**Background**

Dealers replace the recoil starters of 60 to 65 cc petrol backpack leaf blowers when the rope, the return or the mounting gives out. We want to sell a complete recoil starter as a spare: 50,000 a year. We are a plastics moulder with a small metal-forming shop. Slides in our moulds run only square to the mould's opening, and the starter is assembled by hand, without glue or welding.

**Goals**

- One pull of 0.75 to 0.95 m turns the crankshaft at least four times.
- The rope rewinds by itself. The handle is held home with at least 3 N, and the free pull stays under 20 N.
- 500 N on the handle with the crankshaft locked does no damage, nor does 500 N at the rope's end. The hand may pull 45° out of line.
- 10,000 pulls, with a gloved hand.
- A dealer can open it to change the rope without stored energy escaping.
- Mass under 320 g, as it is carried on the back.
- Factory cost under 5 euros.

**Constraints**

- Heights are from the engine's mounting face; angles run anticlockwise, seen from outside.
- Three M5 screws on a 114 mm circle at 10, 140 and 240°, tightened to 3 kN each, must stay tight.
- The crankshaft turns clockwise and carries a cup with eight inward teeth, 48 mm across their tips and 56 mm across their roots. The cup's rim stands at 25 mm and its floor at 12 mm. At rest, nothing may come within 1 mm of it.
- Everything but the handle and its rope fits a cylinder 145 mm across, about the crankshaft, and 60 mm high.
- The hand pulls towards 235°, slightly away from the engine.
- -20 to +85 °C, with dust, petrol and sunlight.

**Design reasoning**

**What the pull has to pass through**

A 500 N pull with the crankshaft locked runs from the hand through rope, drum and some coupling into the cup's teeth. The other cases are a full pull that ends on the rope's anchor, and a pull 45° out of line, which presses on the rope's exit with about 2 × 500 × sin 22.5° = 383 N; I use 400 N.

Four crankshaft turns from an arm's pull means a small drum. I take a bought 3.5 mm braided nylon rope and wind it in layers in a groove 4 mm wide. The drum's radius is 21 mm, so the rope's centre lies at 22.75 mm in the first layer and 36.95 mm in the last. That gives 4.6 turns over 840 mm. A drum with the turns side by side would pull evenly, but five turns at 3.55 mm need about 18 mm of width. That adds 14 mm to a housing 52.5 mm high and breaks the 60 mm limit.

**Where the spring goes**

The rewind spring is a flat spiral of strip, 0.45 × 6 mm and about 2.96 m long. Its rate is EI/L = 206,000 × 0.0456 / 2,960 = 3.2 N·mm per radian, or 20 N·mm a turn. With the handle home it is wound 9 turns past its free shape: 180 N·mm, or 4.9 N on the outermost layer. At full pull, 13.6 turns give 271 N·mm and 12 N on the innermost layer. Bending stress goes from about 880 to 1,340 MPa, so the strip must be hardened.

The flattest layout puts this spring inside the drum. The strip covers 1,330 mm² and needs as much empty space again. Round a driver of 12 mm radius that takes a radius of 31.5 mm, and the drum's outside becomes 33.5 mm. Even 0.95 m of rope then gives only 3.8 turns. So the spring sits above the pulley: cup rim at 25 mm, pulley's rim from 26.9 to 36.1, spring case from 36.8 to 44.3, roof at 52.5.

The case is a moulded acetal cup, closed by a 0.5 mm PET disc. It snaps under three catches that hang from the housing's roof, and two tangs between the housing's ribs stop it turning. When the pulley is drawn off, the spring stays caged.

**Letting go of a running engine**

Two pawls on the pulley swing out behind the cup's teeth. Pawls pushed out by springs of their own would be simple, but they would rub on the cup all the time the engine runs. Mine are steered by friction. A clip of 1.5 mm spring wire pinches a groove in the fixed post and stays behind when the pulley starts to turn; its ramps push a peg on each pawl outward. After 53° the pawls are out, their tips at about 27 mm radius against teeth at 24 mm. The clip then slips round with the pulley. On the way back its other flanks fold the pawls in. The same clip holds washer, pulley and pawls on the post, which saves a centre screw and its thread.

The rope's 500 N at 36.95 mm makes 18.5 N·m. At the teeth, 25 mm out, that is about 740 N for both pawls together, less what the rope loses in its guide. I check one pawl at 700 N, as if it carried everything. A flank of the pulley backs each blade to 9.5 mm from its pivot. The tooth bears at 15.75 mm, so its lever is only 6.25 mm. That still puts about 110 MPa in the blade, where damp PA6-GF30 may already fail. The pawls are therefore stainless steel 17-4PH, which yields at over 600 MPa. A specialist moulds them from powder and sinters them, so they keep the shape of a plastic pawl, with its cores and its peg. They cost more, and weigh 9 g each instead of 1.6 g.

The pulley is moulded in PA6-GF30. The pulley's 10.2 mm bore runs straight on the greased post, with no bearing bush, for the sake of cost. Its groove needs two slides, and its walls open outward to release them.

**One moulding round a steel post**

At the same 2.5 mm wall, the housing's shell of about 55 cm³ weighs 75 g in PA6-GF30 and 148 g in aluminium. Aluminium would bring the starter to about 365 g, over the limit, so the housing is PA6-GF30.

The post is steel, 10 mm thick. With one pawl loaded, the moment where it leaves the plastic is 500 × 4.9 + 700 × 13.75 = 12.1 N·m, or 123 MPa. A post of that size moulded in the housing's own plastic would have no safe margin. The steel one has a 20 mm knurled head and sits 13.6 mm deep in the moulding. Turned from 20 mm bar, two thirds of the steel would become chips, so it is cold headed from wire and zinc plated.

Thirteen ribs tie the post's boss to a ring-shaped guard. The guard stands 1 mm from the pulley's rim, too close for slack rope to slip past. Three small windows in the roof let the mould form the catches' barbs without slides.

The neck points towards 235° and rises 17°, which leads the hand away from the engine. Our slides can only draw out level, so the seat's walls open at 19°, 2° more than the rise. In it sits a drawn eyelet of 0.5 mm stainless steel 304 that guides the rope and forms a cup for the handle. Bare nylon would be cheaper, but a gritty rope would saw into it.

The screws would press on the plastic feet and creep would slacken them, so each foot gets a flanged steel liner with a shank as long as the foot is thick. Its narrowest face carries 3,000 N on 17 mm², or 177 MPa.

The handle is a hollow PA6 crossbar, about 74 mm long, with the knot in a well in its crown.

**Putting it together**

1. Mould the housing over the post, press in the liners, set the eyelet and roll its end over behind the neck.
2. Wind the spring into its case, grease it, lay on the disc and snap the case in.
3. Knot the rope in the pulley, wind it on, and lower the pulley on the greased post until its driver takes the spring's hook.
4. Drop in the pawls, lay on the bought DIN 988 washer, 10 × 16 × 1, and spring the clip into its groove and over the pegs.
5. Lay a loop of rope in the notch in the pulley's rim and give the spring 3.5 turns of preload. Lead the rope out, thread the handle and tie the knot.

**Against the brief**

- Stroke: met, 0.84 m against 0.75 to 0.95 m.
- Crankshaft turns: met. 4.6 turns, less 53° for the pawls and at most 45° to the next tooth, leave 4.3.
- Handle force: met by calculation. The spring gives 4.9 N at home, about 4 N after friction; the free pull ends near 14 N, under the 20 N allowed. The home force is modest, and dirt will eat into it; if a dusty starter falls below 3 N, the spring needs a stiffer strip.
- 500 N, crankshaft locked: not shown when both pawls share: the blades see only about 55 MPa, but each still presses on its corner of the pulley with 350 × 15.75 / 9.5 = 580 N. Missed with one pawl alone: the steel blade holds its 110 MPa, but the corner of the pulley that backs it will dent. That backing has to be reworked until 700 N on one pawl leaves no dent. Whether the clip folds the steel pawls in, at nearly six times the weight of plastic ones, is to be tested.
- 500 N at the rope's end: to be tested. The anchor knot stops the pull with about one turn left in the spring.
- Pull 45° out of line: to be tested. My 400 N leaves out the rope's own bend of about 20° on its way into the eyelet, which in the worst direction raises the load to some 540 N; neck and eyelet have to be worked out again for that.
- 10,000 pulls: to be tested. The rope runs over a roll of only 1 mm radius at the eyelet's inner end, which must grow if the rope frays there. The spring's stress swing has to be checked against the strip's fatigue strength.
- Gloved hand: 28.5 mm is free between crossbar and eyelet; to be tried with gloves.
- Rope change: met, if the preload is first let down with a loop of rope in the pulley's notch, which the spare's instructions must say. The spring then stays in its case.
- Mass: met, 292 g against 320 g.
- Cost: not costed; parts and handwork have to be priced before release. The headed post, the plain bore and the clip in place of a centre screw serve it; steel pawls work against it.
- Screws: three 5.5 mm holes on 114 mm, met. Steel carries the clamping force; tightness after heat is to be tested.
- Clearance to the cup: met by calculation in height, not yet shown sideways. Between rim and pulley it is 1.7 mm with the pulley at its lowest. The bore's 0.2 mm of play lets the pulley tilt, which can take another 0.4 mm there and leave 1.3 mm; a skirt 0.5 mm lower would leave only 0.8 mm. Between teeth and ring it is 1.4 mm; the bore's play takes 0.1 mm and the 5.5 mm screw holes 0.25 mm, so just over 1 mm is left, with less than 0.1 mm to spare for all moulding tolerances. These have to be summed, and the housing centred more closely if they don't fit. The pawls reach some 6 mm into the cup. If the handle is let fly, the rebound may leave the pawls partly out, with about 1 mm left; that is to be tested.
- Room: met, 129 mm across the feet and 52.5 mm high, within 145 and 60 mm.
- Pull direction: met, 235° and 17° outward.
- Temperature, dust, petrol and sunlight: to be tested.

**One pawl can't yet hold the pull**

The model that follows still has the backing that dents. What has to be worked out is how to spread the load there: the plastic between the corner and the outside of its ring is only about 0.9 mm thick, and the ring can grow by barely 0.1 mm before it comes too close to the teeth. This holds up the release: a pawl that sinks into its backing swings out too far, and if it jams or slips in mid-pull it can throw the user off balance.

design.py (build123d, millimetres) builds the pieces and their assembly, and ends with product, the parts list, where each made piece names the folder of its shop programs. Its other words: bodies: what moves as one, the first standing still; joins: how the copies of a body hold; joints: a tree, each at 0 in the pose drawn; holds_by: the pair that keeps a setting, or hand, or load; flexible: thin and springy; stops: copies that meet at the end of a range; loops: pins that close a linkage; couples: gears, screws, belts and cables; springs: their two ends; cables: drawn only; order: each copy with the way it comes from, and how far; show: about six seconds of the product at work; stands: false if it is held, hung or bolted down; mounted: what a wall, door or bench holds; set: formed after fitting; comes_out: pulls right out; along: threaded on before the wire is fixed; part_of: the larger machine; in_place: wound, tied or threaded where it sits; yearly: how many are made in a year; spec: the ratings, loads, sizes and flows of such a product.

FILE: design.py
"""Recoil pull starter for a backpack leaf blower. Seen from above, the pulley turns clockwise when the rope is pulled."""
from functools import cache
from math import acos, cos, degrees, radians, sin, sqrt, tan

from build123d import *


# Housing
HEIGHT, SKIRT_H, RIM_R, SHOULDER_R, TOP_R, CROWNING = 52.5, 25.5, 58.5, 57.5, 38, 0.8
SEAT_R, SEAT_GROOVE, SEAT_GROOVE_DEPTH = 31, 1, 0.8  # badge seat
WINDOW_R, WINDOW_ANGLES, WINDOW_L, WINDOW_W = 34.5, (10, 122, 258), 6, 4  # windows and bosses are symmetric about the first boss, and fit one way only
SCREW_R, SCREW_ANGLES, BOSS_R, BOSS_H, BOSS_BLEND, WELL_R = 57, (10, 140, 240), 7.5, 23.5, 1.2, 5.5
FOOT = 3.5  # the floor of each screw well
GAP_H, GAP_MARGIN = 20, 8.5  # between two bosses the skirt is cut back to this height, to within so many degrees of each
NECK_TURN, NECK_RISE, NECK_OFFSET, NECK_REACH, NECK_Z, NECK_R, NECK_BLEND = -35, 17, 28, 50, 34.5, 11.8, 0.6
SEAM_LEFT, SEAM_RIGHT, SEAM_TOP, SEAM_STEP = -13, 15, 16, 0.15  # the seam round the neck, as a fine step
WALL, DRAFT, NECK_DEPTH, NECK_BACK_R = 2.5, 1, 7.5, 9.5
RIBS, RIB_T, RIB_Z = 13, 1.8, 44.9
RIB_ANGLE = WINDOW_ANGLES[0] + 180 / RIBS  # each window lies between two ribs
POST_BOSS_R, SLEEVE_R, GUARD_R, GUARD_T, GUARD_Z = 12.5, 7.5, 42, 1.7, 26.5  # the boss runs on down the post as a sleeve
CATCH_W, CATCH_T, CATCH_H, BARB = 3.5, 1.3, 2, 0.6  # under each window a catch holds the spring case
ROPE_WAY_AT, ROPE_WAY_W = (27.5, -30), 17  # the rope's way through the guard, from a full pulley to an empty one

# Steel liners take the clamping force of the engine's M5 screws off the plastic feet; holes to ISO 273
SCREW_HOLE, LINER_D, LINER_FLANGE_D, LINER_FLANGE_T, LINER_LEAD, LINER_PRESS = 5.5, 8, 10.4, 1.2, 0.4, 0.04

# Bushing
BUSH_T, BUSH_RIM_R, BUSH_LIP, FLARE_R = 0.5, 10.8, 0.3, 2.5
CUP_DEPTH, CUP_FLOOR, BUSH_BEND, ROLL_R = 5, 0.5, 1.3, 0.8
CUP_SLOPE = NECK_RISE + 2  # lets the neck's slide draw out level
ROLLED_END = [(180 + CUP_SLOPE, ROLL_R)]

# Handle, measured from the end of its stem
BAR = ((-30.5, 45.5, 16.5), (4, 48, 21.5), (44, 45.5, 16.5))  # place along the bar, height of the crown, thickness
BAR_Z, BAR_EDGE, END_WALL, END_SLANT, HANDLE_ROLL = 33.5, 2.8, 1.4, 7, -7
STEM = ((0, 16, 17), (4.5, 16, 12), (16, 11.5, 11.5), (BAR_Z, 11.5, 11))  # height, width, thickness
STEM_W, STEM_END_D, HUMP_Z, HUMP_R, KNOT_WELL_R = STEM[-1][2], 14.2, 25, 10.2, 7
BAR_SEAM_Z, BAR_SEAM_W, BAR_SEAM_H = 44.5, 0.3, 0.1  # the fine tool line that crosses the crown at the knot well
KNOT_Z, ROPE_BORE = 30.5, 5

# Rope
ROPE_D = 3.5
KNOT = ((0, 0, -2), (0, 0, 3), (-1.5, 2, 5.5), (-3.5, 1, 8), (-3.5, -1.5, 10.5), (-1, -4, 11), (2, -4, 9.5), (3.5, -1.5, 7.5), (3.5, 1.5, 5.5),
        (2, 4, 3), (-1, 4, 2), (-3.5, 1.5, 2.5), (-3.5, -1, 4.5), (-1.5, -2, 7), (0, 0, 9.5), (-1.5, 1, 13), (-4.5, 1, 16))  # overhand knot and its tail
KNOT_TURN = 45
ROPE_Z, ROPE_PITCH, ROPE_TURNS, ROPE_BEND, ANCHOR_R = 31.5, 3.55, 4, 5, 5  # four layers and a half turn
STROKE, PULL_TURNS = 840, 4.6  # until the rope hangs on its anchor knot

# Pulley
PULLEY_R, DRUM_R, DRUM_T, GROOVE_W, FLANGE_T, FLANGE_LEAD = 41, 21, 2, 4, 2.6, 0.6
HUB_R, HUB_Z, RING_R, BORE, END_FLOAT = 7.5, 19.9, 22.5, 10.2, 0.3  # the ring backs the pawls and walls the knot in
DRIVER_R, DRIVER_T, DRIVER_SLOT, DRIVER_LEAD = 12, 2.4, 45, 1.5  # the slot in degrees
NOTCH_D, NOTCH_ANGLE = 5, 170  # a loop of rope lies in this notch while the spring is preloaded
ROPE_START = DRUM_R + ROPE_D / 2
ROPE_END = ROPE_START + ROPE_TURNS * ROPE_PITCH
KNOT_FACE = ROPE_START - ROPE_BEND
ANCHOR = Vector(KNOT_FACE - ANCHOR_R - 0.1, ROPE_BEND)
WEB_Z = ROPE_Z + GROOVE_W / 2
PULLEY_TOP, PULLEY_BOTTOM = WEB_Z + FLANGE_T, ROPE_Z - GROOVE_W / 2 - FLANGE_T
SLEEVE_Z = PULLEY_TOP + END_FLOAT

# Post, and its shim washer to DIN 988
POST_D, POST_Z, POST_HEAD_D, POST_HEAD_H, POST_GROOVE_D, POST_GROOVE_W, POST_LEAD = 10, 14.5, 20, 3, 8.4, 1.7, 1.2
WASHER_D, WASHER_HOLE, WASHER_T = 16, 10.1, 1

# Rewind spring, its case and the case's cover
STRIP_T, STRIP_W, SPRING_R, SPRING_TURNS, SPRING_PITCH, HOOK_R, INNER_HOOK = 0.45, 6, 12.25, 20.5, 1.05, 2.05, 125
SPRING_WOUND = 9  # turns beyond its free shape with the handle home: it pulls the rope with 5 N there, and with 12 N at full stroke
EYE_PINCH = 8  # its innermost turn is formed tighter, by so many degrees a half turn, and hugs the driver even when let down
CASE_R, CASE_WALL, CASE_FLOOR, CASE_Z, CASE_H, CASE_PLAY, TANG_ANGLE = 34.2, 1.8, 1.2, 36.8, 7.5, 0.25, 10.5
CASE_HOLE_R, COVER_R, COVER_HOLE_R, COVER_T = 12.7, 35.2, 8.1, 0.5
NOSE_R, NOSE_PLAY = 1.6, 0.2  # each hook hangs on a nose, with this play at its sides
SPRING_OUT, SPRING_Z, CASE_OUT = SPRING_R + SPRING_TURNS * SPRING_PITCH, CASE_Z + CASE_FLOOR, CASE_R + CASE_WALL
CASE_ANGLE = RIB_ANGLE - 2.5 * 360 / RIBS  # the outer hook lies midway between two ribs, away from the windows
HOOK_ANGLE = CASE_ANGLE + 180  # the inner hook and the rope's anchor

# Pawls and clip: parked they clear the teeth of the engine's cup, 48 across; swung out the tips reach 54
PIVOT_R, PIVOT_ANGLE, ROOT_D, SOCKET_D, SOCKET_WALL, ABUTMENT_L = 14, 130, 8, 8.25, 2.3, 9.5
PAWL_L, PAWL_H, PAWL_BACK, PAWL_NECK, PAWL_BELLY, PAWL_TIP = 17.5, 7.5, 2.5, 2.2, 4.5, 3.5  # back, neck and belly from the line through root and peg
BELLY_AT, PAWL_CORES, PAWL_CORE_D, PEG_AT, PEG_D, PEG_H = 8, (7, 12), 2, 7.5, 4, 3.5
PARKED, PAWL_SWING = -110, 45  # a pawl's angle to the radius through its pivot, and how far it swings out
WIRE_D, CLIP_R, CLIP_WAIST_R, CLIP_PINCH = 1.5, 3, 5, 9  # bent so many degrees closer than it sits, the clip pinches the post with 14 N
PAWL_Z = HUB_Z - WASHER_T
CLIP_Z = PAWL_Z - POST_GROOVE_W / 2

UP = (Align.CENTER, Align.CENTER, Align.MIN)
OUTWARD = (Align.MIN, Align.CENTER)
BOSSES = [Rot(Z=angle) * Pos(SCREW_R, 0) for angle in SCREW_ANGLES]
WINDOWS = [Rot(Z=angle) * Pos(WINDOW_R, 0) for angle in WINDOW_ANGLES]
BAR_ENDS = [Plane((x, 0, BAR_Z - 1), z_dir=(inward, 0, -tan(radians(END_SLANT)))) for x, inward in ((BAR[0][0], 1), (BAR[-1][0], -1))]
MOUTH = Plane(Rot(Z=NECK_TURN) * Pos(NECK_OFFSET, -NECK_REACH, NECK_Z) * Rot(X=90 - NECK_RISE))  # the bushing's rim; z runs out along the rope


def polar(r, angle):
    return Vector(r, 0).rotate(Axis.Z, angle)


def taper(length, angle=DRAFT):
    return length * tan(radians(angle))


def path(start, heading, steps):
    """A flat run of straights (a length) and bends (degrees to the left, radius)."""
    with BuildLine() as line:
        at, way = Vector(start), polar(1, heading)
        for step in steps:
            edge = JernArc(at, way, step[1], step[0]) if isinstance(step, tuple) else Line(at, at + way * step)
            at, way = edge @ 1, edge % 1
    return line.wire()


# Each ramp of the clip starts square to the radius, in a parking bend that traps the peg: a pawl that is thrown outward can't turn the clip from there.
PEG_IN, PEG_OUT = (polar(PIVOT_R, 0) + polar(PEG_AT, angle) for angle in (PARKED, PARKED + PAWL_SWING))
CLIP_ARM, RAMP_L = PEG_IN.length, sqrt(PEG_OUT.length**2 - PEG_IN.length**2)
CLIP_ANGLE = HOOK_ANGLE + PIVOT_ANGLE - PEG_IN.get_angle(polar(1, 0))
CLIP_LAG = PEG_IN.get_angle(PEG_OUT) + degrees(acos(CLIP_ARM / PEG_OUT.length))  # the pulley turns so far before it takes the clip along


def dome(inset=0):
    """The housing's round form, or the same form so far inside it."""
    shoulder, edge = (SHOULDER_R - inset, SKIRT_H - 0.3 * inset), (TOP_R - inset / 2, HEIGHT - inset)
    with BuildPart() as form:
        with BuildSketch(Plane.XZ) as profile:
            with BuildLine():
                Polyline(edge, (0, edge[1]), (0, 0), (RIM_R - inset, 0), shoulder)
                SagittaArc(edge, shoulder, CROWNING)
            make_face()
            fillet(profile.vertices().sort_by(Axis.X)[2:4], 4 - inset)
        revolve()
    return form.part


def seam_prism():
    """What the seam round the neck encloses."""
    with BuildPart() as prism:
        with BuildSketch(MOUTH.offset(-30)):
            with Locations((SEAM_LEFT, SEAM_TOP)):
                RectangleRounded(SEAM_RIGHT - SEAM_LEFT, 90, 4, align=(Align.MIN, Align.MAX))
        extrude(amount=45)
    return prism.part


def arch(r, way):
    """A half round whose sides run on up (1) or down (-1), and spread a little."""
    with BuildSketch() as outline:
        with BuildLine():
            crown = CenterArc((0, 0), r, 0, -180 * way)
            Polyline(crown @ 1, (-r - 0.5, 20 * way), (r + 0.5, 20 * way), crown @ 0)
        make_face()
    return outline.sketch


def housing_room():
    """The hollow under the dome, and the gap in the skirt."""
    with BuildPart() as room:
        with BuildSketch(MOUTH.offset(-NECK_DEPTH)):  # an arch behind the neck, in which the bushing is rolled over
            add(arch(NECK_BACK_R - WALL, -1))
        extrude(amount=-10)
        Cone(RIM_R - WALL - 0.5, RIM_R - WALL - 0.5 - taper(HEIGHT, 2), HEIGHT, align=UP, mode=Mode.INTERSECT)
        add(dome(WALL))
        with BuildSketch():
            Polygon((0, 0), polar(1.5 * RIM_R, SCREW_ANGLES[1] + GAP_MARGIN), polar(1.5 * RIM_R, SCREW_ANGLES[2] - GAP_MARGIN), align=None)
        extrude(amount=GAP_H, taper=DRAFT)
    return room.part


def screw_wells():
    with BuildPart() as wells:
        with Locations(BOSSES):
            Cylinder((LINER_D - LINER_PRESS) / 2, FOOT, align=UP)
            with Locations((0, 0, FOOT)):
                Cone(WELL_R, WELL_R + taper(40), 40, align=UP)
    return wells.part


def windows():
    """Each runs on down to the barb of its catch."""
    with BuildPart() as shafts:
        with BuildSketch(Plane.XY.offset(HEIGHT)) as outline:
            with Locations(WINDOWS):
                Rectangle(WINDOW_W, WINDOW_L)
            fillet(outline.vertices().filter_by(lambda corner: Vector(corner).length > WINDOW_R), 1.2)
        extrude(amount=CASE_Z + CATCH_H - HEIGHT, taper=DRAFT)
    return shafts.part


def catch():
    """An arm that hangs from the roof, with a barb and its lead-in"""
    tip, back, high = CASE_OUT - BARB, CASE_OUT + CASE_PLAY + CATCH_T, HEIGHT - CASE_Z
    with BuildPart() as arm:
        with BuildSketch(Plane.XY.offset(CASE_Z)):
            with Locations((tip, 0)):
                Rectangle(back - tip, CATCH_W - 2 * taper(high, 0.6), align=OUTWARD)
        extrude(amount=high, taper=-0.6)
        with BuildSketch(Plane.XZ):
            Polygon((tip - 1, CASE_Z), (CASE_OUT + CASE_PLAY, CASE_Z), (tip - 1, CASE_Z + 3), align=None)
        extrude(amount=CATCH_W, both=True, mode=Mode.SUBTRACT)
    return arm.part


def bushing_line(*end, out=0):
    """The middle of the bushing's wall, or a line so far outside it: lip, flare, cup, floor, throat, and these further steps."""
    bend, sink, rise = 90 - CUP_SLOPE, cos(radians(CUP_SLOPE)), sin(radians(CUP_SLOPE))
    cup = (CUP_DEPTH - (FLARE_R + BUSH_BEND) * (1 - rise)) / sink
    throat = (NECK_DEPTH - CUP_DEPTH - BUSH_T / 2 - BUSH_BEND * (1 - rise) - ROLL_R * rise) / sink
    steps = [BUSH_LIP + out, (bend, FLARE_R - out), cup, (-bend, BUSH_BEND + out), CUP_FLOOR, (bend, BUSH_BEND - out), throat + 2 * out, *end]
    return path((BUSH_RIM_R + out, -BUSH_T / 2 - out), 180, steps)


def neck_bore():
    """The bushing's seat."""
    seat = bushing_line(out=BUSH_T / 2)
    with BuildPart() as bore:
        with BuildSketch(Plane.XZ):
            with BuildLine():
                add(seat)
                Polyline(seat @ 0, seat @ 0 + (taper(4, CUP_SLOPE), 4), (0, 4 - BUSH_T), (0, (seat @ 1).Y), seat @ 1)
            make_face()
        revolve()
    return MOUTH.location * bore.part


def housing_inside():
    """Post boss, ribs, catches, rope guard and the backs of neck and screw wells"""
    with BuildPart() as inside:
        with BuildSketch(Plane.XZ) as profile:
            Polygon((GUARD_R, GUARD_Z), (GUARD_R + GUARD_T, GUARD_Z), (GUARD_R + GUARD_T + 0.3, HEIGHT), (GUARD_R - 0.3, HEIGHT), align=None)
            Polygon((0, SLEEVE_Z), (SLEEVE_R, SLEEVE_Z), (SLEEVE_R + 0.1, RIB_Z), (POST_BOSS_R, RIB_Z), (POST_BOSS_R + 0.2, HEIGHT), (0, HEIGHT), align=None)
            fillet(profile.vertices().sort_by_distance((SLEEVE_R, RIB_Z))[0], 0.7)
        revolve()
        for z, r in ((RIB_Z, POST_BOSS_R - 1), (CASE_Z + 1.5, CASE_OUT + CASE_PLAY)):  # the ribs step down round the spring case
            with BuildSketch(Plane.XY.offset(z)):
                with PolarLocations(r, RIBS, RIB_ANGLE):
                    Rectangle(GUARD_R + 1 - r, RIB_T, align=OUTWARD)
            extrude(amount=HEIGHT - z, taper=-0.6)
        with Locations([Rot(Z=angle) for angle in WINDOW_ANGLES]):
            add(catch())
        with BuildSketch(Plane.XY.offset(CASE_Z).rotated((0, 0, NECK_TURN))):
            with Locations(ROPE_WAY_AT):
                Rectangle(ROPE_WAY_W, GUARD_R / 2)
        extrude(amount=GUARD_Z - CASE_Z, taper=-3, mode=Mode.SUBTRACT)
        with BuildSketch(MOUTH.offset(-NECK_DEPTH)):
            add(arch(NECK_BACK_R, 1))
        extrude(amount=NECK_DEPTH + 2)
        with Locations(BOSSES):
            Cone(BOSS_R - 0.5, BOSS_R - 0.5 + taper(40), 40, align=UP)
        add(dome(WALL / 2), mode=Mode.INTERSECT)
    return inside.part


@cache
def make_housing():
    with BuildPart() as boss:
        Cone(BOSS_R, BOSS_R - taper(BOSS_H, 0.6), BOSS_H, align=UP)
        fillet(boss.edges().sort_by(Axis.Z)[-1], 0.8)
    with BuildPart() as neck:
        with Locations(MOUTH.offset(-BUSH_T)):
            Cone(NECK_R + taper(25, 2), NECK_R, 25, align=(Align.CENTER, Align.CENTER, Align.MAX))
        fillet(neck.edges().filter_by(GeomType.CIRCLE).sort_by(SortBy.RADIUS)[0], 0.6)
    with BuildPart() as housing:
        add(dome())
        with Locations(BOSSES):
            add(boss.part)
        fillet(housing.edges(Select.NEW).filter_by(lambda edge: edge.center().Z > 1), BOSS_BLEND)
        add(dome(-SEAM_STEP) & seam_prism())
        add(neck.part)
        fillet(housing.edges(Select.NEW), NECK_BLEND)
        add(housing_room(), mode=Mode.SUBTRACT)
        add(housing_inside())
        add(screw_wells(), mode=Mode.SUBTRACT)
        add(neck_bore(), mode=Mode.SUBTRACT)
        add(make_post(), mode=Mode.SUBTRACT)
        with BuildSketch(Plane.XY.offset(HEIGHT)):
            Circle(SEAT_R + SEAT_GROOVE)
            Circle(SEAT_R, mode=Mode.SUBTRACT)
        extrude(amount=-SEAT_GROOVE_DEPTH, mode=Mode.SUBTRACT)
        add(windows(), mode=Mode.SUBTRACT)
    return housing.part


def make_post():
    top = HEIGHT - WALL
    with BuildPart() as post:
        with Locations((0, 0, POST_Z)):
            Cylinder(POST_D / 2, top - POST_Z, align=UP)
        chamfer(post.edges().sort_by(Axis.Z)[0], POST_LEAD)
        with Locations((0, 0, top - POST_HEAD_H)):  # the head is moulded into the housing; knurled, but drawn smooth
            Cylinder(POST_HEAD_D / 2, POST_HEAD_H, align=UP)
        fillet(post.edges().filter_by(GeomType.CIRCLE).filter_by_position(Axis.Z, RIB_Z, top), 0.4)
        with BuildSketch(Plane.XY.offset(CLIP_Z)):
            Circle(POST_D)
            Circle(POST_GROOVE_D / 2, mode=Mode.SUBTRACT)
        extrude(amount=POST_GROOVE_W / 2, both=True, mode=Mode.SUBTRACT)
    return post.part


def make_liner():
    with BuildPart() as liner:
        Cylinder(LINER_D / 2, FOOT, align=UP)  # knurled, but drawn smooth
        chamfer(liner.edges().sort_by(Axis.Z)[0], LINER_LEAD)
        with Locations((0, 0, FOOT)):
            Cylinder(LINER_FLANGE_D / 2, LINER_FLANGE_T, align=UP)
        Hole(SCREW_HOLE / 2)
    return liner.part


def make_bushing(end=ROLLED_END):
    """A drawn eyelet. Its inner end is rolled over behind the neck"""
    with BuildPart() as bushing:
        with BuildSketch(Plane.XZ):
            trace(bushing_line(*end), BUSH_T)
        revolve()
    return bushing.part


def handle_section(plane, width, thick, bulge, edge):
    """Two flats so far apart, between two bulging sides."""
    x, y = width / 2 - bulge, thick / 2
    with BuildSketch(plane) as section:
        with BuildLine():
            right, left = SagittaArc((x, y), (x, -y), bulge), SagittaArc((-x, -y), (-x, y), bulge)
            Line(right @ 1, left @ 0)
            Line(left @ 1, right @ 0)
        make_face()
        fillet(section.vertices(), edge)
    return section.sketch


def bar_section(x, crown, thick, wall=0):
    across = Plane((x, 0, (BAR_Z + crown) / 2), x_dir=(0, 0, 1), z_dir=(1, 0, 0))
    return handle_section(across, crown - BAR_Z - 2 * wall, thick - 2 * wall, 0.5, BAR_EDGE - wall)


def arm_core(end):
    """The hollow of one arm, from its open end to the knot well."""
    x, crown, thick = end
    return loft([bar_section(x, crown, thick, END_WALL), bar_section(0, crown, thick, END_WALL + taper(abs(x), 0.6))])


def knot_well():
    with BuildPart() as well:
        with BuildSketch(Plane.XZ) as profile:
            Polygon((0, 0), (ROPE_BORE / 2, 0), (ROPE_BORE / 2 + taper(KNOT_Z, 0.6), KNOT_Z), (KNOT_WELL_R - 0.3, KNOT_Z), (KNOT_WELL_R + 0.3, 70), (0, 70), align=None)
            fillet(profile.vertices().group_by(Axis.Y)[1], 1.5)
        revolve()
    return well.part


@cache
def handle_form():
    with BuildPart() as form:
        loft([bar_section(*row) for row in BAR])
        for end in BAR_ENDS:
            split(bisect_by=end)
        fillet(form.faces().filter_by(GeomType.PLANE).edges(), 0.9)
        with BuildSketch(Plane.XZ):  # the swelling under the knot well
            with BuildLine():
                flank = RadiusArc((HUMP_R, BAR_Z + 3), (STEM_W / 2 - 1, HUMP_Z - 0.5), 11)
                Polyline(flank @ 1, (0, HUMP_Z - 0.5), (0, BAR_Z + 3), flank @ 0)
            make_face()
        revolve()
        fillet(form.edges(Select.NEW), 5)
        with BuildPart():  # the tool line
            extrude(bar_section(0, *BAR[1][1:], -BAR_SEAM_H), amount=BAR_SEAM_W / 2, both=True)
            split(bisect_by=Plane.XY.offset(BAR_SEAM_Z))
        with BuildPart() as stem:  # square under the bar, round where it enters the bushing
            with BuildSketch(Plane.XZ) as profile:
                Polygon((0, 0), (STEM_END_D / 2 - taper(1.5, CUP_SLOPE), 0), (STEM_END_D / 2, 1.5), (STEM_END_D / 2, 6), (STEM_W, BAR_Z), (0, BAR_Z), align=None)
                fillet(profile.vertices().group_by(Axis.Y)[0].sort_by(Axis.X)[-1], 1.1)
            revolve()
            loft([handle_section(Plane.XY.offset(z), wide, thick, 0.3, 1) for z, wide, thick in STEM], ruled=True, mode=Mode.INTERSECT)
    return form.part


@cache
def make_handle():
    with BuildPart() as handle:
        add(handle_form())
        for hollow in (knot_well(), arm_core(BAR[0]), arm_core(BAR[-1])):
            add(hollow, mode=Mode.SUBTRACT)
    return handle.part


def cord(line, d):
    with BuildPart() as run:
        with BuildSketch(Plane(line @ 0, z_dir=line % 0)):
            Circle(d / 2)
        sweep(path=line)
    return run.part


def make_knot():
    return cord(Spline(*KNOT), ROPE_D)

def make_rope():
    """The rope as it lies in the pulley's groove"""
    layers = [ROPE_START + k * ROPE_PITCH for k in range(ROPE_TURNS)]
    turns = [step for r in layers for step in ((-270, r), ROPE_PITCH, (-90, r))] + [(-180, ROPE_END)]
    with BuildPart() as rope:
        add(cord(path(ANCHOR, 0, [KNOT_FACE - ANCHOR.X, (-90, ROPE_BEND), *turns]), ROPE_D))
        with Locations(ANCHOR + (0, 0, GROOVE_W / 2 - ANCHOR_R - 0.05)):
            Sphere(ANCHOR_R)  # the stopper knot behind the drum's hole
    return rope.part

def rope_groove():
    """The groove, and the hole through which the rope bends in to its anchor knot, over a rounded lip."""
    half, mouth, hole = GROOVE_W / 2, GROOVE_W / 2 + taper(PULLEY_R - DRUM_R), GROOVE_W - 0.1
    with BuildPart() as groove:
        with BuildSketch(Plane.XZ) as profile:
            flank = [(DRUM_R, half), (PULLEY_R - 3, mouth), (PULLEY_R, mouth + FLANGE_LEAD)]
            Polygon(*[(r, ROPE_Z - z) for r, z in flank], *[(r, ROPE_Z + z) for r, z in reversed(flank)], align=None)
            fillet(profile.vertices().group_by(Axis.X)[0], 1)
        revolve()
        with Locations(Pos(DRUM_R, ROPE_BEND, ROPE_Z) * Rot(Y=90)):
            Cylinder(hole / 2, 2 * ROPE_BEND)
        with BuildSketch(Plane.YZ.offset(KNOT_FACE)):
            with Locations((ROPE_BEND, ROPE_Z)):
                Circle(hole / 2 - 0.05)
        revolve(axis=Axis((KNOT_FACE, 0, 0), (0, 0, -1)), revolution_arc=90)
    return groove.part


def driver():
    """The ring that the spring winds on, with a slot and a nose for its inner hook. It turns round the post's sleeve."""
    high = CASE_Z + CASE_FLOOR + STRIP_W - PULLEY_TOP
    lean = taper(high, 0.6)
    with BuildPart() as ring:
        Cone(DRIVER_R, DRIVER_R - lean, high, align=UP)
        Cone(DRIVER_R - DRIVER_T, DRIVER_R - DRIVER_T + lean, high, align=UP, mode=Mode.SUBTRACT)
        with BuildSketch():
            Polygon((0, 0), polar(2 * DRIVER_R, -DRIVER_SLOT), (2 * DRIVER_R, 0), align=None)
        extrude(amount=high, taper=-0.6, mode=Mode.SUBTRACT)
        with Locations((SPRING_R - HOOK_R, -NOSE_PLAY)):
            Cone(NOSE_R, NOSE_R - lean, high, align=UP)
        Cone(DRIVER_R - DRIVER_LEAD + high, DRIVER_R - DRIVER_LEAD, high, align=UP, mode=Mode.INTERSECT)  # leads into the spring's eye
    return Pos(Z=PULLEY_TOP) * ring.part


def pawl_pocket():
    """What a blade sweeps round its pivot. The inner flank stops the parked pawl; the outer one is the abutment that it cranks against."""
    inner = [Vector(x, y).rotate(Axis.Z, PARKED) for x, y in ((0, -PAWL_NECK), (BELLY_AT, -PAWL_BELLY), (2 * PAWL_L, -PAWL_BELLY))]
    outer = [Vector(x, y).rotate(Axis.Z, PARKED + PAWL_SWING) for x, y in ((PAWL_L, PAWL_L), (ABUTMENT_L, PAWL_BACK), (0, PAWL_BACK))]
    with BuildSketch() as pocket:
        Polygon(*inner, *outer, align=None)
    return pocket.sketch


@cache
def make_pulley():
    pivots = PolarLocations(PIVOT_R, 2, PIVOT_ANGLE).locations
    with BuildPart() as pulley:
        with BuildSketch(Plane.XZ) as profile:
            Polygon((0, PULLEY_TOP), (0, HUB_Z), (RING_R, HUB_Z), (RING_R + 0.1, PULLEY_BOTTOM), (PULLEY_R, PULLEY_BOTTOM), (PULLEY_R, PULLEY_TOP), align=None)
            fillet(profile.vertices().sort_by_distance((RING_R, PULLEY_BOTTOM))[0], 1.2)
        revolve()
        with BuildSketch(Plane.XY.offset(HUB_Z)) as hollows:  # two hollows leave ring, hub and sockets standing
            Circle(DRUM_R - DRUM_T + 0.2)
            Circle(HUB_R, mode=Mode.SUBTRACT)
            with Locations(pivots):
                Circle(SOCKET_D / 2 + SOCKET_WALL, mode=Mode.SUBTRACT)
                Rectangle(PIVOT_R, ROOT_D, align=(Align.MAX, Align.CENTER), mode=Mode.SUBTRACT)
            fillet(hollows.vertices().filter_by(lambda corner: Vector(corner).length > PIVOT_R and abs(corner.Y) > 1), 1.2)
        extrude(amount=WEB_Z - HUB_Z, taper=DRAFT, mode=Mode.SUBTRACT)
        with BuildSketch(Plane.XY.offset(WEB_Z)):  # ribs, and the face that the knot bears on
            with PolarLocations(HUB_R - 1, 2, PIVOT_ANGLE - 60):
                Rectangle(DRUM_R - HUB_R, RIB_T, align=OUTWARD)
            with Locations((KNOT_FACE, 0)):
                Rectangle(DRUM_T, 3 * ROPE_BEND, align=OUTWARD)
        extrude(amount=PULLEY_BOTTOM - WEB_Z, taper=DRAFT)
        with BuildSketch(Plane.XY.offset(PAWL_Z)):
            with Locations(pivots):
                Circle(SOCKET_D / 2)
        extrude(amount=WEB_Z - PAWL_Z, taper=DRAFT, mode=Mode.SUBTRACT)
        with BuildSketch(Plane.XY.offset(PAWL_Z)):
            with Locations(pivots):
                add(pawl_pocket())
        extrude(amount=PULLEY_BOTTOM - PAWL_Z, taper=DRAFT, mode=Mode.SUBTRACT)
        add(driver())
        add(rope_groove(), mode=Mode.SUBTRACT)
        Hole(BORE / 2)
        with BuildSketch(Plane.XY.offset(PULLEY_BOTTOM)):
            with PolarLocations(PULLEY_R, 1, NOTCH_ANGLE):
                SlotOverall(1.6 * NOTCH_D, NOTCH_D)
        extrude(amount=FLANGE_T, mode=Mode.SUBTRACT)
    return pulley.part


def make_pawl():
    root_h = WEB_Z - PAWL_Z - 0.4
    with BuildPart() as pawl:
        with BuildSketch() as blade:
            Polygon((0, -PAWL_NECK), (BELLY_AT, -PAWL_BELLY), (PAWL_L - PAWL_TIP, -PAWL_BELLY), (PAWL_L, PAWL_BACK), (0, PAWL_BACK), align=None)
            fillet(blade.vertices().sort_by(Axis.X)[-2:], 0.8)
        extrude(amount=PAWL_H, taper=DRAFT)
        Cone(ROOT_D / 2, ROOT_D / 2 - taper(root_h), root_h, align=UP)
        with BuildSketch(Plane.XY.offset(root_h)):
            Circle(ROOT_D / 4)
        extrude(amount=2 - root_h, taper=DRAFT, mode=Mode.SUBTRACT)
        with BuildSketch(Plane.XY.offset(PAWL_H)):  # the blade is cored along its middle
            with Locations([(x, (PAWL_BACK - PAWL_BELLY) / 2) for x in PAWL_CORES]):
                Circle(PAWL_CORE_D / 2)
        extrude(amount=2 - PAWL_H, taper=DRAFT, mode=Mode.SUBTRACT)
        with BuildSketch():
            with Locations((PEG_AT, 0)):
                Circle(PEG_D / 2)
        extrude(amount=-PEG_H, taper=0.6)
        chamfer(pawl.edges().sort_by(Axis.Z)[0], 0.5)
    return pawl.part


def make_washer():
    with BuildPart() as washer:
        Cylinder(WASHER_D / 2, WASHER_T, align=UP)
        Hole(WASHER_HOLE / 2)
    return washer.part


def clip_run():
    """Start, heading and steps of the clip: a hairpin of two like legs, each with one peg's inner ramp, an arc that pinches the post,
    a waist, and the other peg's parking bend and outer ramp. Its loop and its ends lie past the pegs' travel."""
    seat_r, end = (POST_GROOVE_D + WIRE_D) / 2, RAMP_L + PEG_D / 2
    seat = degrees(acos(2 * CLIP_R / (CLIP_R + seat_r)))
    arm = CLIP_ARM - 2 * CLIP_R - (CLIP_R + seat_r) * sin(radians(seat))
    sides = (CLIP_WAIST_R + CLIP_R, CLIP_WAIST_R + seat_r)  # from the waist's centre to peg and post
    at_peg, at_post = (degrees(acos((CLIP_ARM**2 + a**2 - b**2) / (2 * CLIP_ARM * a))) for a, b in (sides, sides[::-1]))
    leg = [(90, CLIP_R), arm, (seat, CLIP_R), (at_post - seat - 90, seat_r), (180 - at_post - at_peg, CLIP_WAIST_R), (at_peg - 180, CLIP_R)]
    return Vector(CLIP_R - CLIP_ARM, end), -90, [end - 2 * CLIP_R, *leg, RAMP_L, (-180, CLIP_R), RAMP_L - 2 * CLIP_R, *leg, end]


def make_clip():
    return cord(path(*clip_run()), WIRE_D)


def spring_run():
    """Start, heading and steps of the spring: inner hook, half turns, outer hook."""
    heading, lip = 90 - INNER_HOOK, 2 * STRIP_T
    start = polar(SPRING_R - HOOK_R, 0) + polar(HOOK_R, -INNER_HOOK) - polar(lip, heading)
    coils = [(180, SPRING_R + SPRING_PITCH * (k + 0.5) / 2) for k in range(round(2 * SPRING_TURNS))]
    return start, heading, [lip, (INNER_HOOK, HOOK_R), *coils, (-180, HOOK_R), 2 * lip]


def make_spring():
    with BuildPart() as spring:
        with BuildSketch():
            trace(path(*spring_run()), STRIP_T)
        extrude(amount=STRIP_W / 2, both=True)
    return spring.part


def case_notches():
    """Where the barbs of the housing's catches lie."""
    with BuildPart() as notches:
        with BuildSketch():
            with Locations([Rot(Z=angle - CASE_ANGLE) * Pos(CASE_OUT - BARB - CASE_PLAY, 0) for angle in WINDOW_ANGLES]):
                Rectangle(CASE_WALL, WINDOW_L, align=OUTWARD)
        extrude(amount=CATCH_H, taper=DRAFT)
    return notches.part


def make_case():
    lean = taper(CASE_H, 0.6)
    with BuildPart() as case:
        Cone(CASE_OUT, CASE_OUT - lean, CASE_H, align=UP)
        with Locations((0, 0, CASE_FLOOR)):
            Cone(CASE_R, CASE_R + lean, CASE_H, align=UP, mode=Mode.SUBTRACT)
        with BuildSketch(Plane.XY.offset(CASE_FLOOR)):  # slot and nose for the spring's outer hook
            Rectangle(2 * CASE_OUT, 3.5, align=Align.MIN)
        extrude(amount=CASE_H, taper=-0.6, mode=Mode.SUBTRACT)
        with Locations((SPRING_OUT + HOOK_R, NOSE_PLAY)):
            Cone(NOSE_R, NOSE_R - lean, CASE_H, align=UP)
        with BuildSketch():  # two tangs, which stand between two ribs of the housing, and the floor between them
            with PolarLocations(CASE_R + 0.5, 2, -TANG_ANGLE, 4 * TANG_ANGLE):
                Rectangle(5, CASE_WALL, align=OUTWARD)
        extrude(amount=CASE_H, taper=0.6)
        with BuildSketch():
            Polygon((0, 0), polar(CASE_OUT + 3.5, -TANG_ANGLE), polar(CASE_OUT + 3.5, TANG_ANGLE), align=None)
        extrude(amount=CASE_FLOOR)
        add(case_notches(), mode=Mode.SUBTRACT)
        Hole(CASE_HOLE_R)
    return case.part


def make_cover():
    """Lies between the case's rim and the ribs. It keeps the grease in, and what comes through the windows out."""
    with BuildPart() as cover:
        Cylinder(COVER_R, COVER_T, align=UP)
        Hole(COVER_HOLE_R)
    return cover.part


INNER = Rot(Z=HOOK_ANGLE)
HANDLE = MOUTH.location * Pos(Z=-CUP_DEPTH) * Rot(Z=HANDLE_ROLL)
PAWLS = [INNER * Rot(Z=PIVOT_ANGLE + half) * Pos(PIVOT_R, 0, PAWL_Z) * Rot(Z=PARKED) for half in (0, 180)]

if __name__ == "__main__":
    pawl, liner = make_pawl(), make_liner()
    assembly = Compound(children=[
        Location() * make_housing(),  # Housing-1
        Location() * make_post(),  # Post-1
        *[place * liner for place in BOSSES],  # Foot liner
        MOUTH.location * make_bushing(),  # Rope bushing-1
        Pos(Z=CASE_Z) * Rot(Z=CASE_ANGLE) * make_case(),  # Spring case-1
        Pos(Z=CASE_Z + CASE_H) * make_cover(),  # Spring cover-1
        INNER * Pos(Z=SPRING_Z + STRIP_W / 2) * make_spring(),  # Rewind spring-1
        INNER * make_pulley(),  # Pulley-1
        INNER * Pos(Z=ROPE_Z) * make_rope(),  # Rope-1
        *[place * pawl for place in PAWLS],  # Pawl
        Pos(Z=PAWL_Z) * make_washer(),  # Washer-1
        Pos(Z=CLIP_Z) * Rot(Z=CLIP_ANGLE) * make_clip(),  # Spring clip-1
        HANDLE * make_handle(),  # Handle-1
        HANDLE * Pos(Z=KNOT_Z) * Rot(Z=KNOT_TURN) * make_knot(),  # Rope knot-1
    ])

DOWN, AXIS = [0, 0, -1], [0, 0, 1]
LINERS = [f"Foot liner-{n + 1}" for n in range(len(BOSSES))]
ROPE_LEAVES = polar(-ROPE_END, HOOK_ANGLE) + (0, 0, ROPE_Z)
THROAT = MOUTH.offset(-NECK_DEPTH).origin
TURN_PER_MM = 360 * PULL_TURNS / STROKE  # the mean: it rises from 1.55 to 2.5 degrees as the layers run off
TAKE_UP = CLIP_LAG / TURN_PER_MM
TOOTH_AT = PAWL_L - PAWL_TIP / 2  # a tooth of the cup bears here on the swung-out pawl, square to the radius; its way is given as it lies on the parked one
TOOTH_WAY = (polar(PIVOT_R, -PAWL_SWING) + polar(TOOTH_AT, PARKED)).rotate(Axis.Z, HOOK_ANGLE + PIVOT_ANGLE + 90).normalized()

product = {
    "name": "Recoil pull starter",
    "yearly": 50000,
    "part_of": "backpack leaf blower",
    "stands": False,
    "mounted": ["Housing-1"],
    "pieces": {
        "Housing": {"folder": "housing", "material": "PA6-GF30", "finish": "black plastic"},
        "Post": {"folder": "post", "material": "cold-heading steel C10C", "finish": "zinc steel"},
        "Foot liner": {"folder": "foot_liner", "material": "cold-heading steel C10C", "finish": "zinc steel"},
        "Rope bushing": {"folder": "bushing", "material": "stainless steel 304", "finish": "stainless steel", "set": True},
        "Spring case": {"folder": "spring_case", "material": "acetal (POM)", "finish": "black plastic"},
        "Spring cover": {"folder": "spring_cover", "material": "PET", "finish": "black plastic"},
        "Rewind spring": {"folder": "rewind_spring", "material": "spring steel", "finish": "blackened steel", "flexible": True},
        "Pulley": {"folder": "pulley", "material": "PA6-GF30", "finish": "dark grey plastic"},
        "Pawl": {"folder": "pawl", "material": "stainless steel 17-4PH", "finish": "stainless steel"},  # moulded from powder and sintered
        "Washer": {"bought": "shim washer DIN 988 10 x 16 x 1", "material": "steel", "finish": "zinc steel", "grams": 1},
        "Spring clip": {"folder": "spring_clip", "material": "stainless spring steel 301", "finish": "stainless steel", "flexible": True},
        "Handle": {"folder": "handle", "material": "PA6", "finish": "black plastic"},
        # One rope, in three parts: the coil on the pulley, the free run under "cables", and the knot in the handle
        "Rope": {"bought": "braided nylon starter rope 3.5 mm x 1.1 m", "material": "nylon cord", "finish": "white fabric", "grams": 8},
        "Rope knot": {"bought": "knotted end of the 3.5 mm starter rope", "material": "nylon cord", "finish": "white fabric", "grams": 1},
    },
    "bodies": {
        # The washer floats on the post, and the spring's inner end turns with the pulley
        "frame": ["Housing-1", "Post-1", *LINERS, "Rope bushing-1", "Spring case-1", "Spring cover-1", "Rewind spring-1", "Washer-1"],
        "pulley": ["Pulley-1", "Rope-1"],
        "clip": ["Spring clip-1"],
        "pawl 1": ["Pawl-1"],
        "pawl 2": ["Pawl-2"],
        "handle": ["Handle-1", "Rope knot-1"],
    },
    "joins": [
        ["Housing-1", "Post-1", "overmould"],
        *[[copy, "Housing-1", "press"] for copy in LINERS],
        ["Rope bushing-1", "Housing-1", "stake"],  # its end is rolled over
        ["Spring case-1", "Housing-1", "snap"],
        ["Rope-1", "Pulley-1", "linked"],
    ],
    "joints": [
        # The handle leaves the bushing but stays on its rope: it can be pulled any way, and the anchor knot ends the pull
        {"name": "pull", "type": "slide", "on": "frame", "moves": "handle", "at": MOUTH.origin, "axis": MOUTH.z_dir, "range": [0, STROKE], "comes_out": True},
        {"name": "pulley", "type": "hinge", "on": "frame", "moves": "pulley", "at": [0, 0, ROPE_Z], "axis": DOWN, "range": [0, 360 * PULL_TURNS]},
        # The clip rides on the post, whose friction holds it back; this is its lag behind the pulley, which is what swings the pawls
        {"name": "clip", "type": "hinge", "on": "pulley", "moves": "clip", "at": [0, 0, CLIP_Z], "axis": AXIS, "range": [0, CLIP_LAG], "holds_by": ["Spring clip-1", "Post-1"]},
        *[{"name": f"pawl {n}", "type": "hinge", "on": "pulley", "moves": f"pawl {n}", "at": place.position, "axis": AXIS, "range": [0, PAWL_SWING]}
          for n, place in enumerate(PAWLS, 1)],
    ],
    "loops": [{"between": ["clip", f"pawl {n}"], "type": "slot", "at": (place * Pos(PEG_AT, 0, CLIP_Z - PAWL_Z)).position, "axis": AXIS,
               "along": polar(1, CLIP_ANGLE - 90)} for n, place in enumerate(PAWLS, 1)],
    "stops": [{"joint": "pull", "at": 0, "between": ["Handle-1", "Rope bushing-1"]},
              *[{"joint": f"pawl {n}", "at": at, "between": [f"Pawl-{n}", "Pulley-1"]} for n in (1, 2) for at in (0, PAWL_SWING)]],
    "couples": [{"follows": "pulley", "drive": "pull", "ratio": TURN_PER_MM, "cable": True}],
    "springs": [{"copy": "Rewind spring-1", "from": ["frame", polar(SPRING_OUT + 2 * HOOK_R, CASE_ANGLE) + (0, 0, SPRING_Z + STRIP_W / 2)],
                 "to": ["pulley", polar(SPRING_R, HOOK_ANGLE) + (0, 0, SPRING_Z + STRIP_W / 2)]}],
    "cables": [{"d": ROPE_D, "finish": "white fabric", "through": [
        ["pulley", ROPE_LEAVES, polar(1, HOOK_ANGLE + 90)],
        ["frame", THROAT, MOUTH.z_dir],
        ["handle", (HANDLE * Pos(Z=KNOT_Z)).position, MOUTH.z_dir]]}],
    "order": [
        {"put": ["Post-1"]},
        {"put": ["Housing-1"], "from": AXIS, "travel": 50},  # it is moulded round the post
        {"put": LINERS, "from": AXIS, "travel": 50},
        {"put": ["Rope bushing-1"], "from": MOUTH.z_dir, "travel": 20},
        {"group": "cartridge", "steps": [{"put": ["Spring case-1"]}, {"put": ["Rewind spring-1"], "from": AXIS, "travel": 10},
                                         {"put": ["Spring cover-1"], "from": AXIS, "travel": 20}]},
        {"put": ["@cartridge"], "from": DOWN, "travel": 50},  # greased and covered, it snaps under the three catches
        {"group": "rotor", "steps": [{"put": ["Pulley-1"]}, {"put": ["Rope-1"], "in_place": "wound"}]},
        {"put": ["@rotor"], "from": DOWN, "travel": 70},  # on the greased post; it is turned until the spring's hook drops into the driver's slot
        {"put": ["Pawl-1", "Pawl-2"], "from": DOWN, "travel": 85},
        {"put": ["Washer-1"], "from": DOWN, "travel": 95},
        {"put": ["Spring clip-1"], "from": DOWN, "travel": 105},
        # Here the pulley is given three and a half turns of preload by its notch, and the rope is led out through the bushing
        {"put": ["Handle-1"], "from": MOUTH.z_dir, "travel": 40},
        {"put": ["Rope knot-1"], "in_place": "tied"},
    ],
    "spec": {
        "grams": 292,
        "mates": [["Housing-1", f"PCD {2 * SCREW_R}"]],
        "work": [{"drive": "pull", "by": "arm", "out": "pulley", "travel": 360 * PULL_TURNS, "newtons": 4500}],
        "loads": [{"on": "Pulley-1", "newtons": 500, "way": (THROAT - ROPE_LEAVES).normalized(), "at": ROPE_LEAVES},
                  {"on": "Pulley-1", "newtons": 500, "way": polar(1, HOOK_ANGLE), "at": (INNER * Pos(KNOT_FACE, ROPE_BEND, ROPE_Z)).position},  # the anchor knot ends the pull
                  {"on": "Rope bushing-1", "newtons": 400, "way": AXIS, "at": THROAT},  # the same pull, 45 degrees out of line
                  {"on": "Pawl-1", "newtons": 700, "way": TOOTH_WAY, "at": (PAWLS[0] * Pos(TOOTH_AT, 0, PAWL_H / 2)).position}],
    },
    "show": [
        {"move": {"pull": TAKE_UP, "clip": CLIP_LAG}, "seconds": 1},
        {"move": {"pull": STROKE / 3}, "seconds": 1.5},
        {"move": {"pull": STROKE / 3 - TAKE_UP, "clip": 0}, "seconds": 1},
        {"move": {"pull": 0}, "seconds": 2.5},
    ],
}
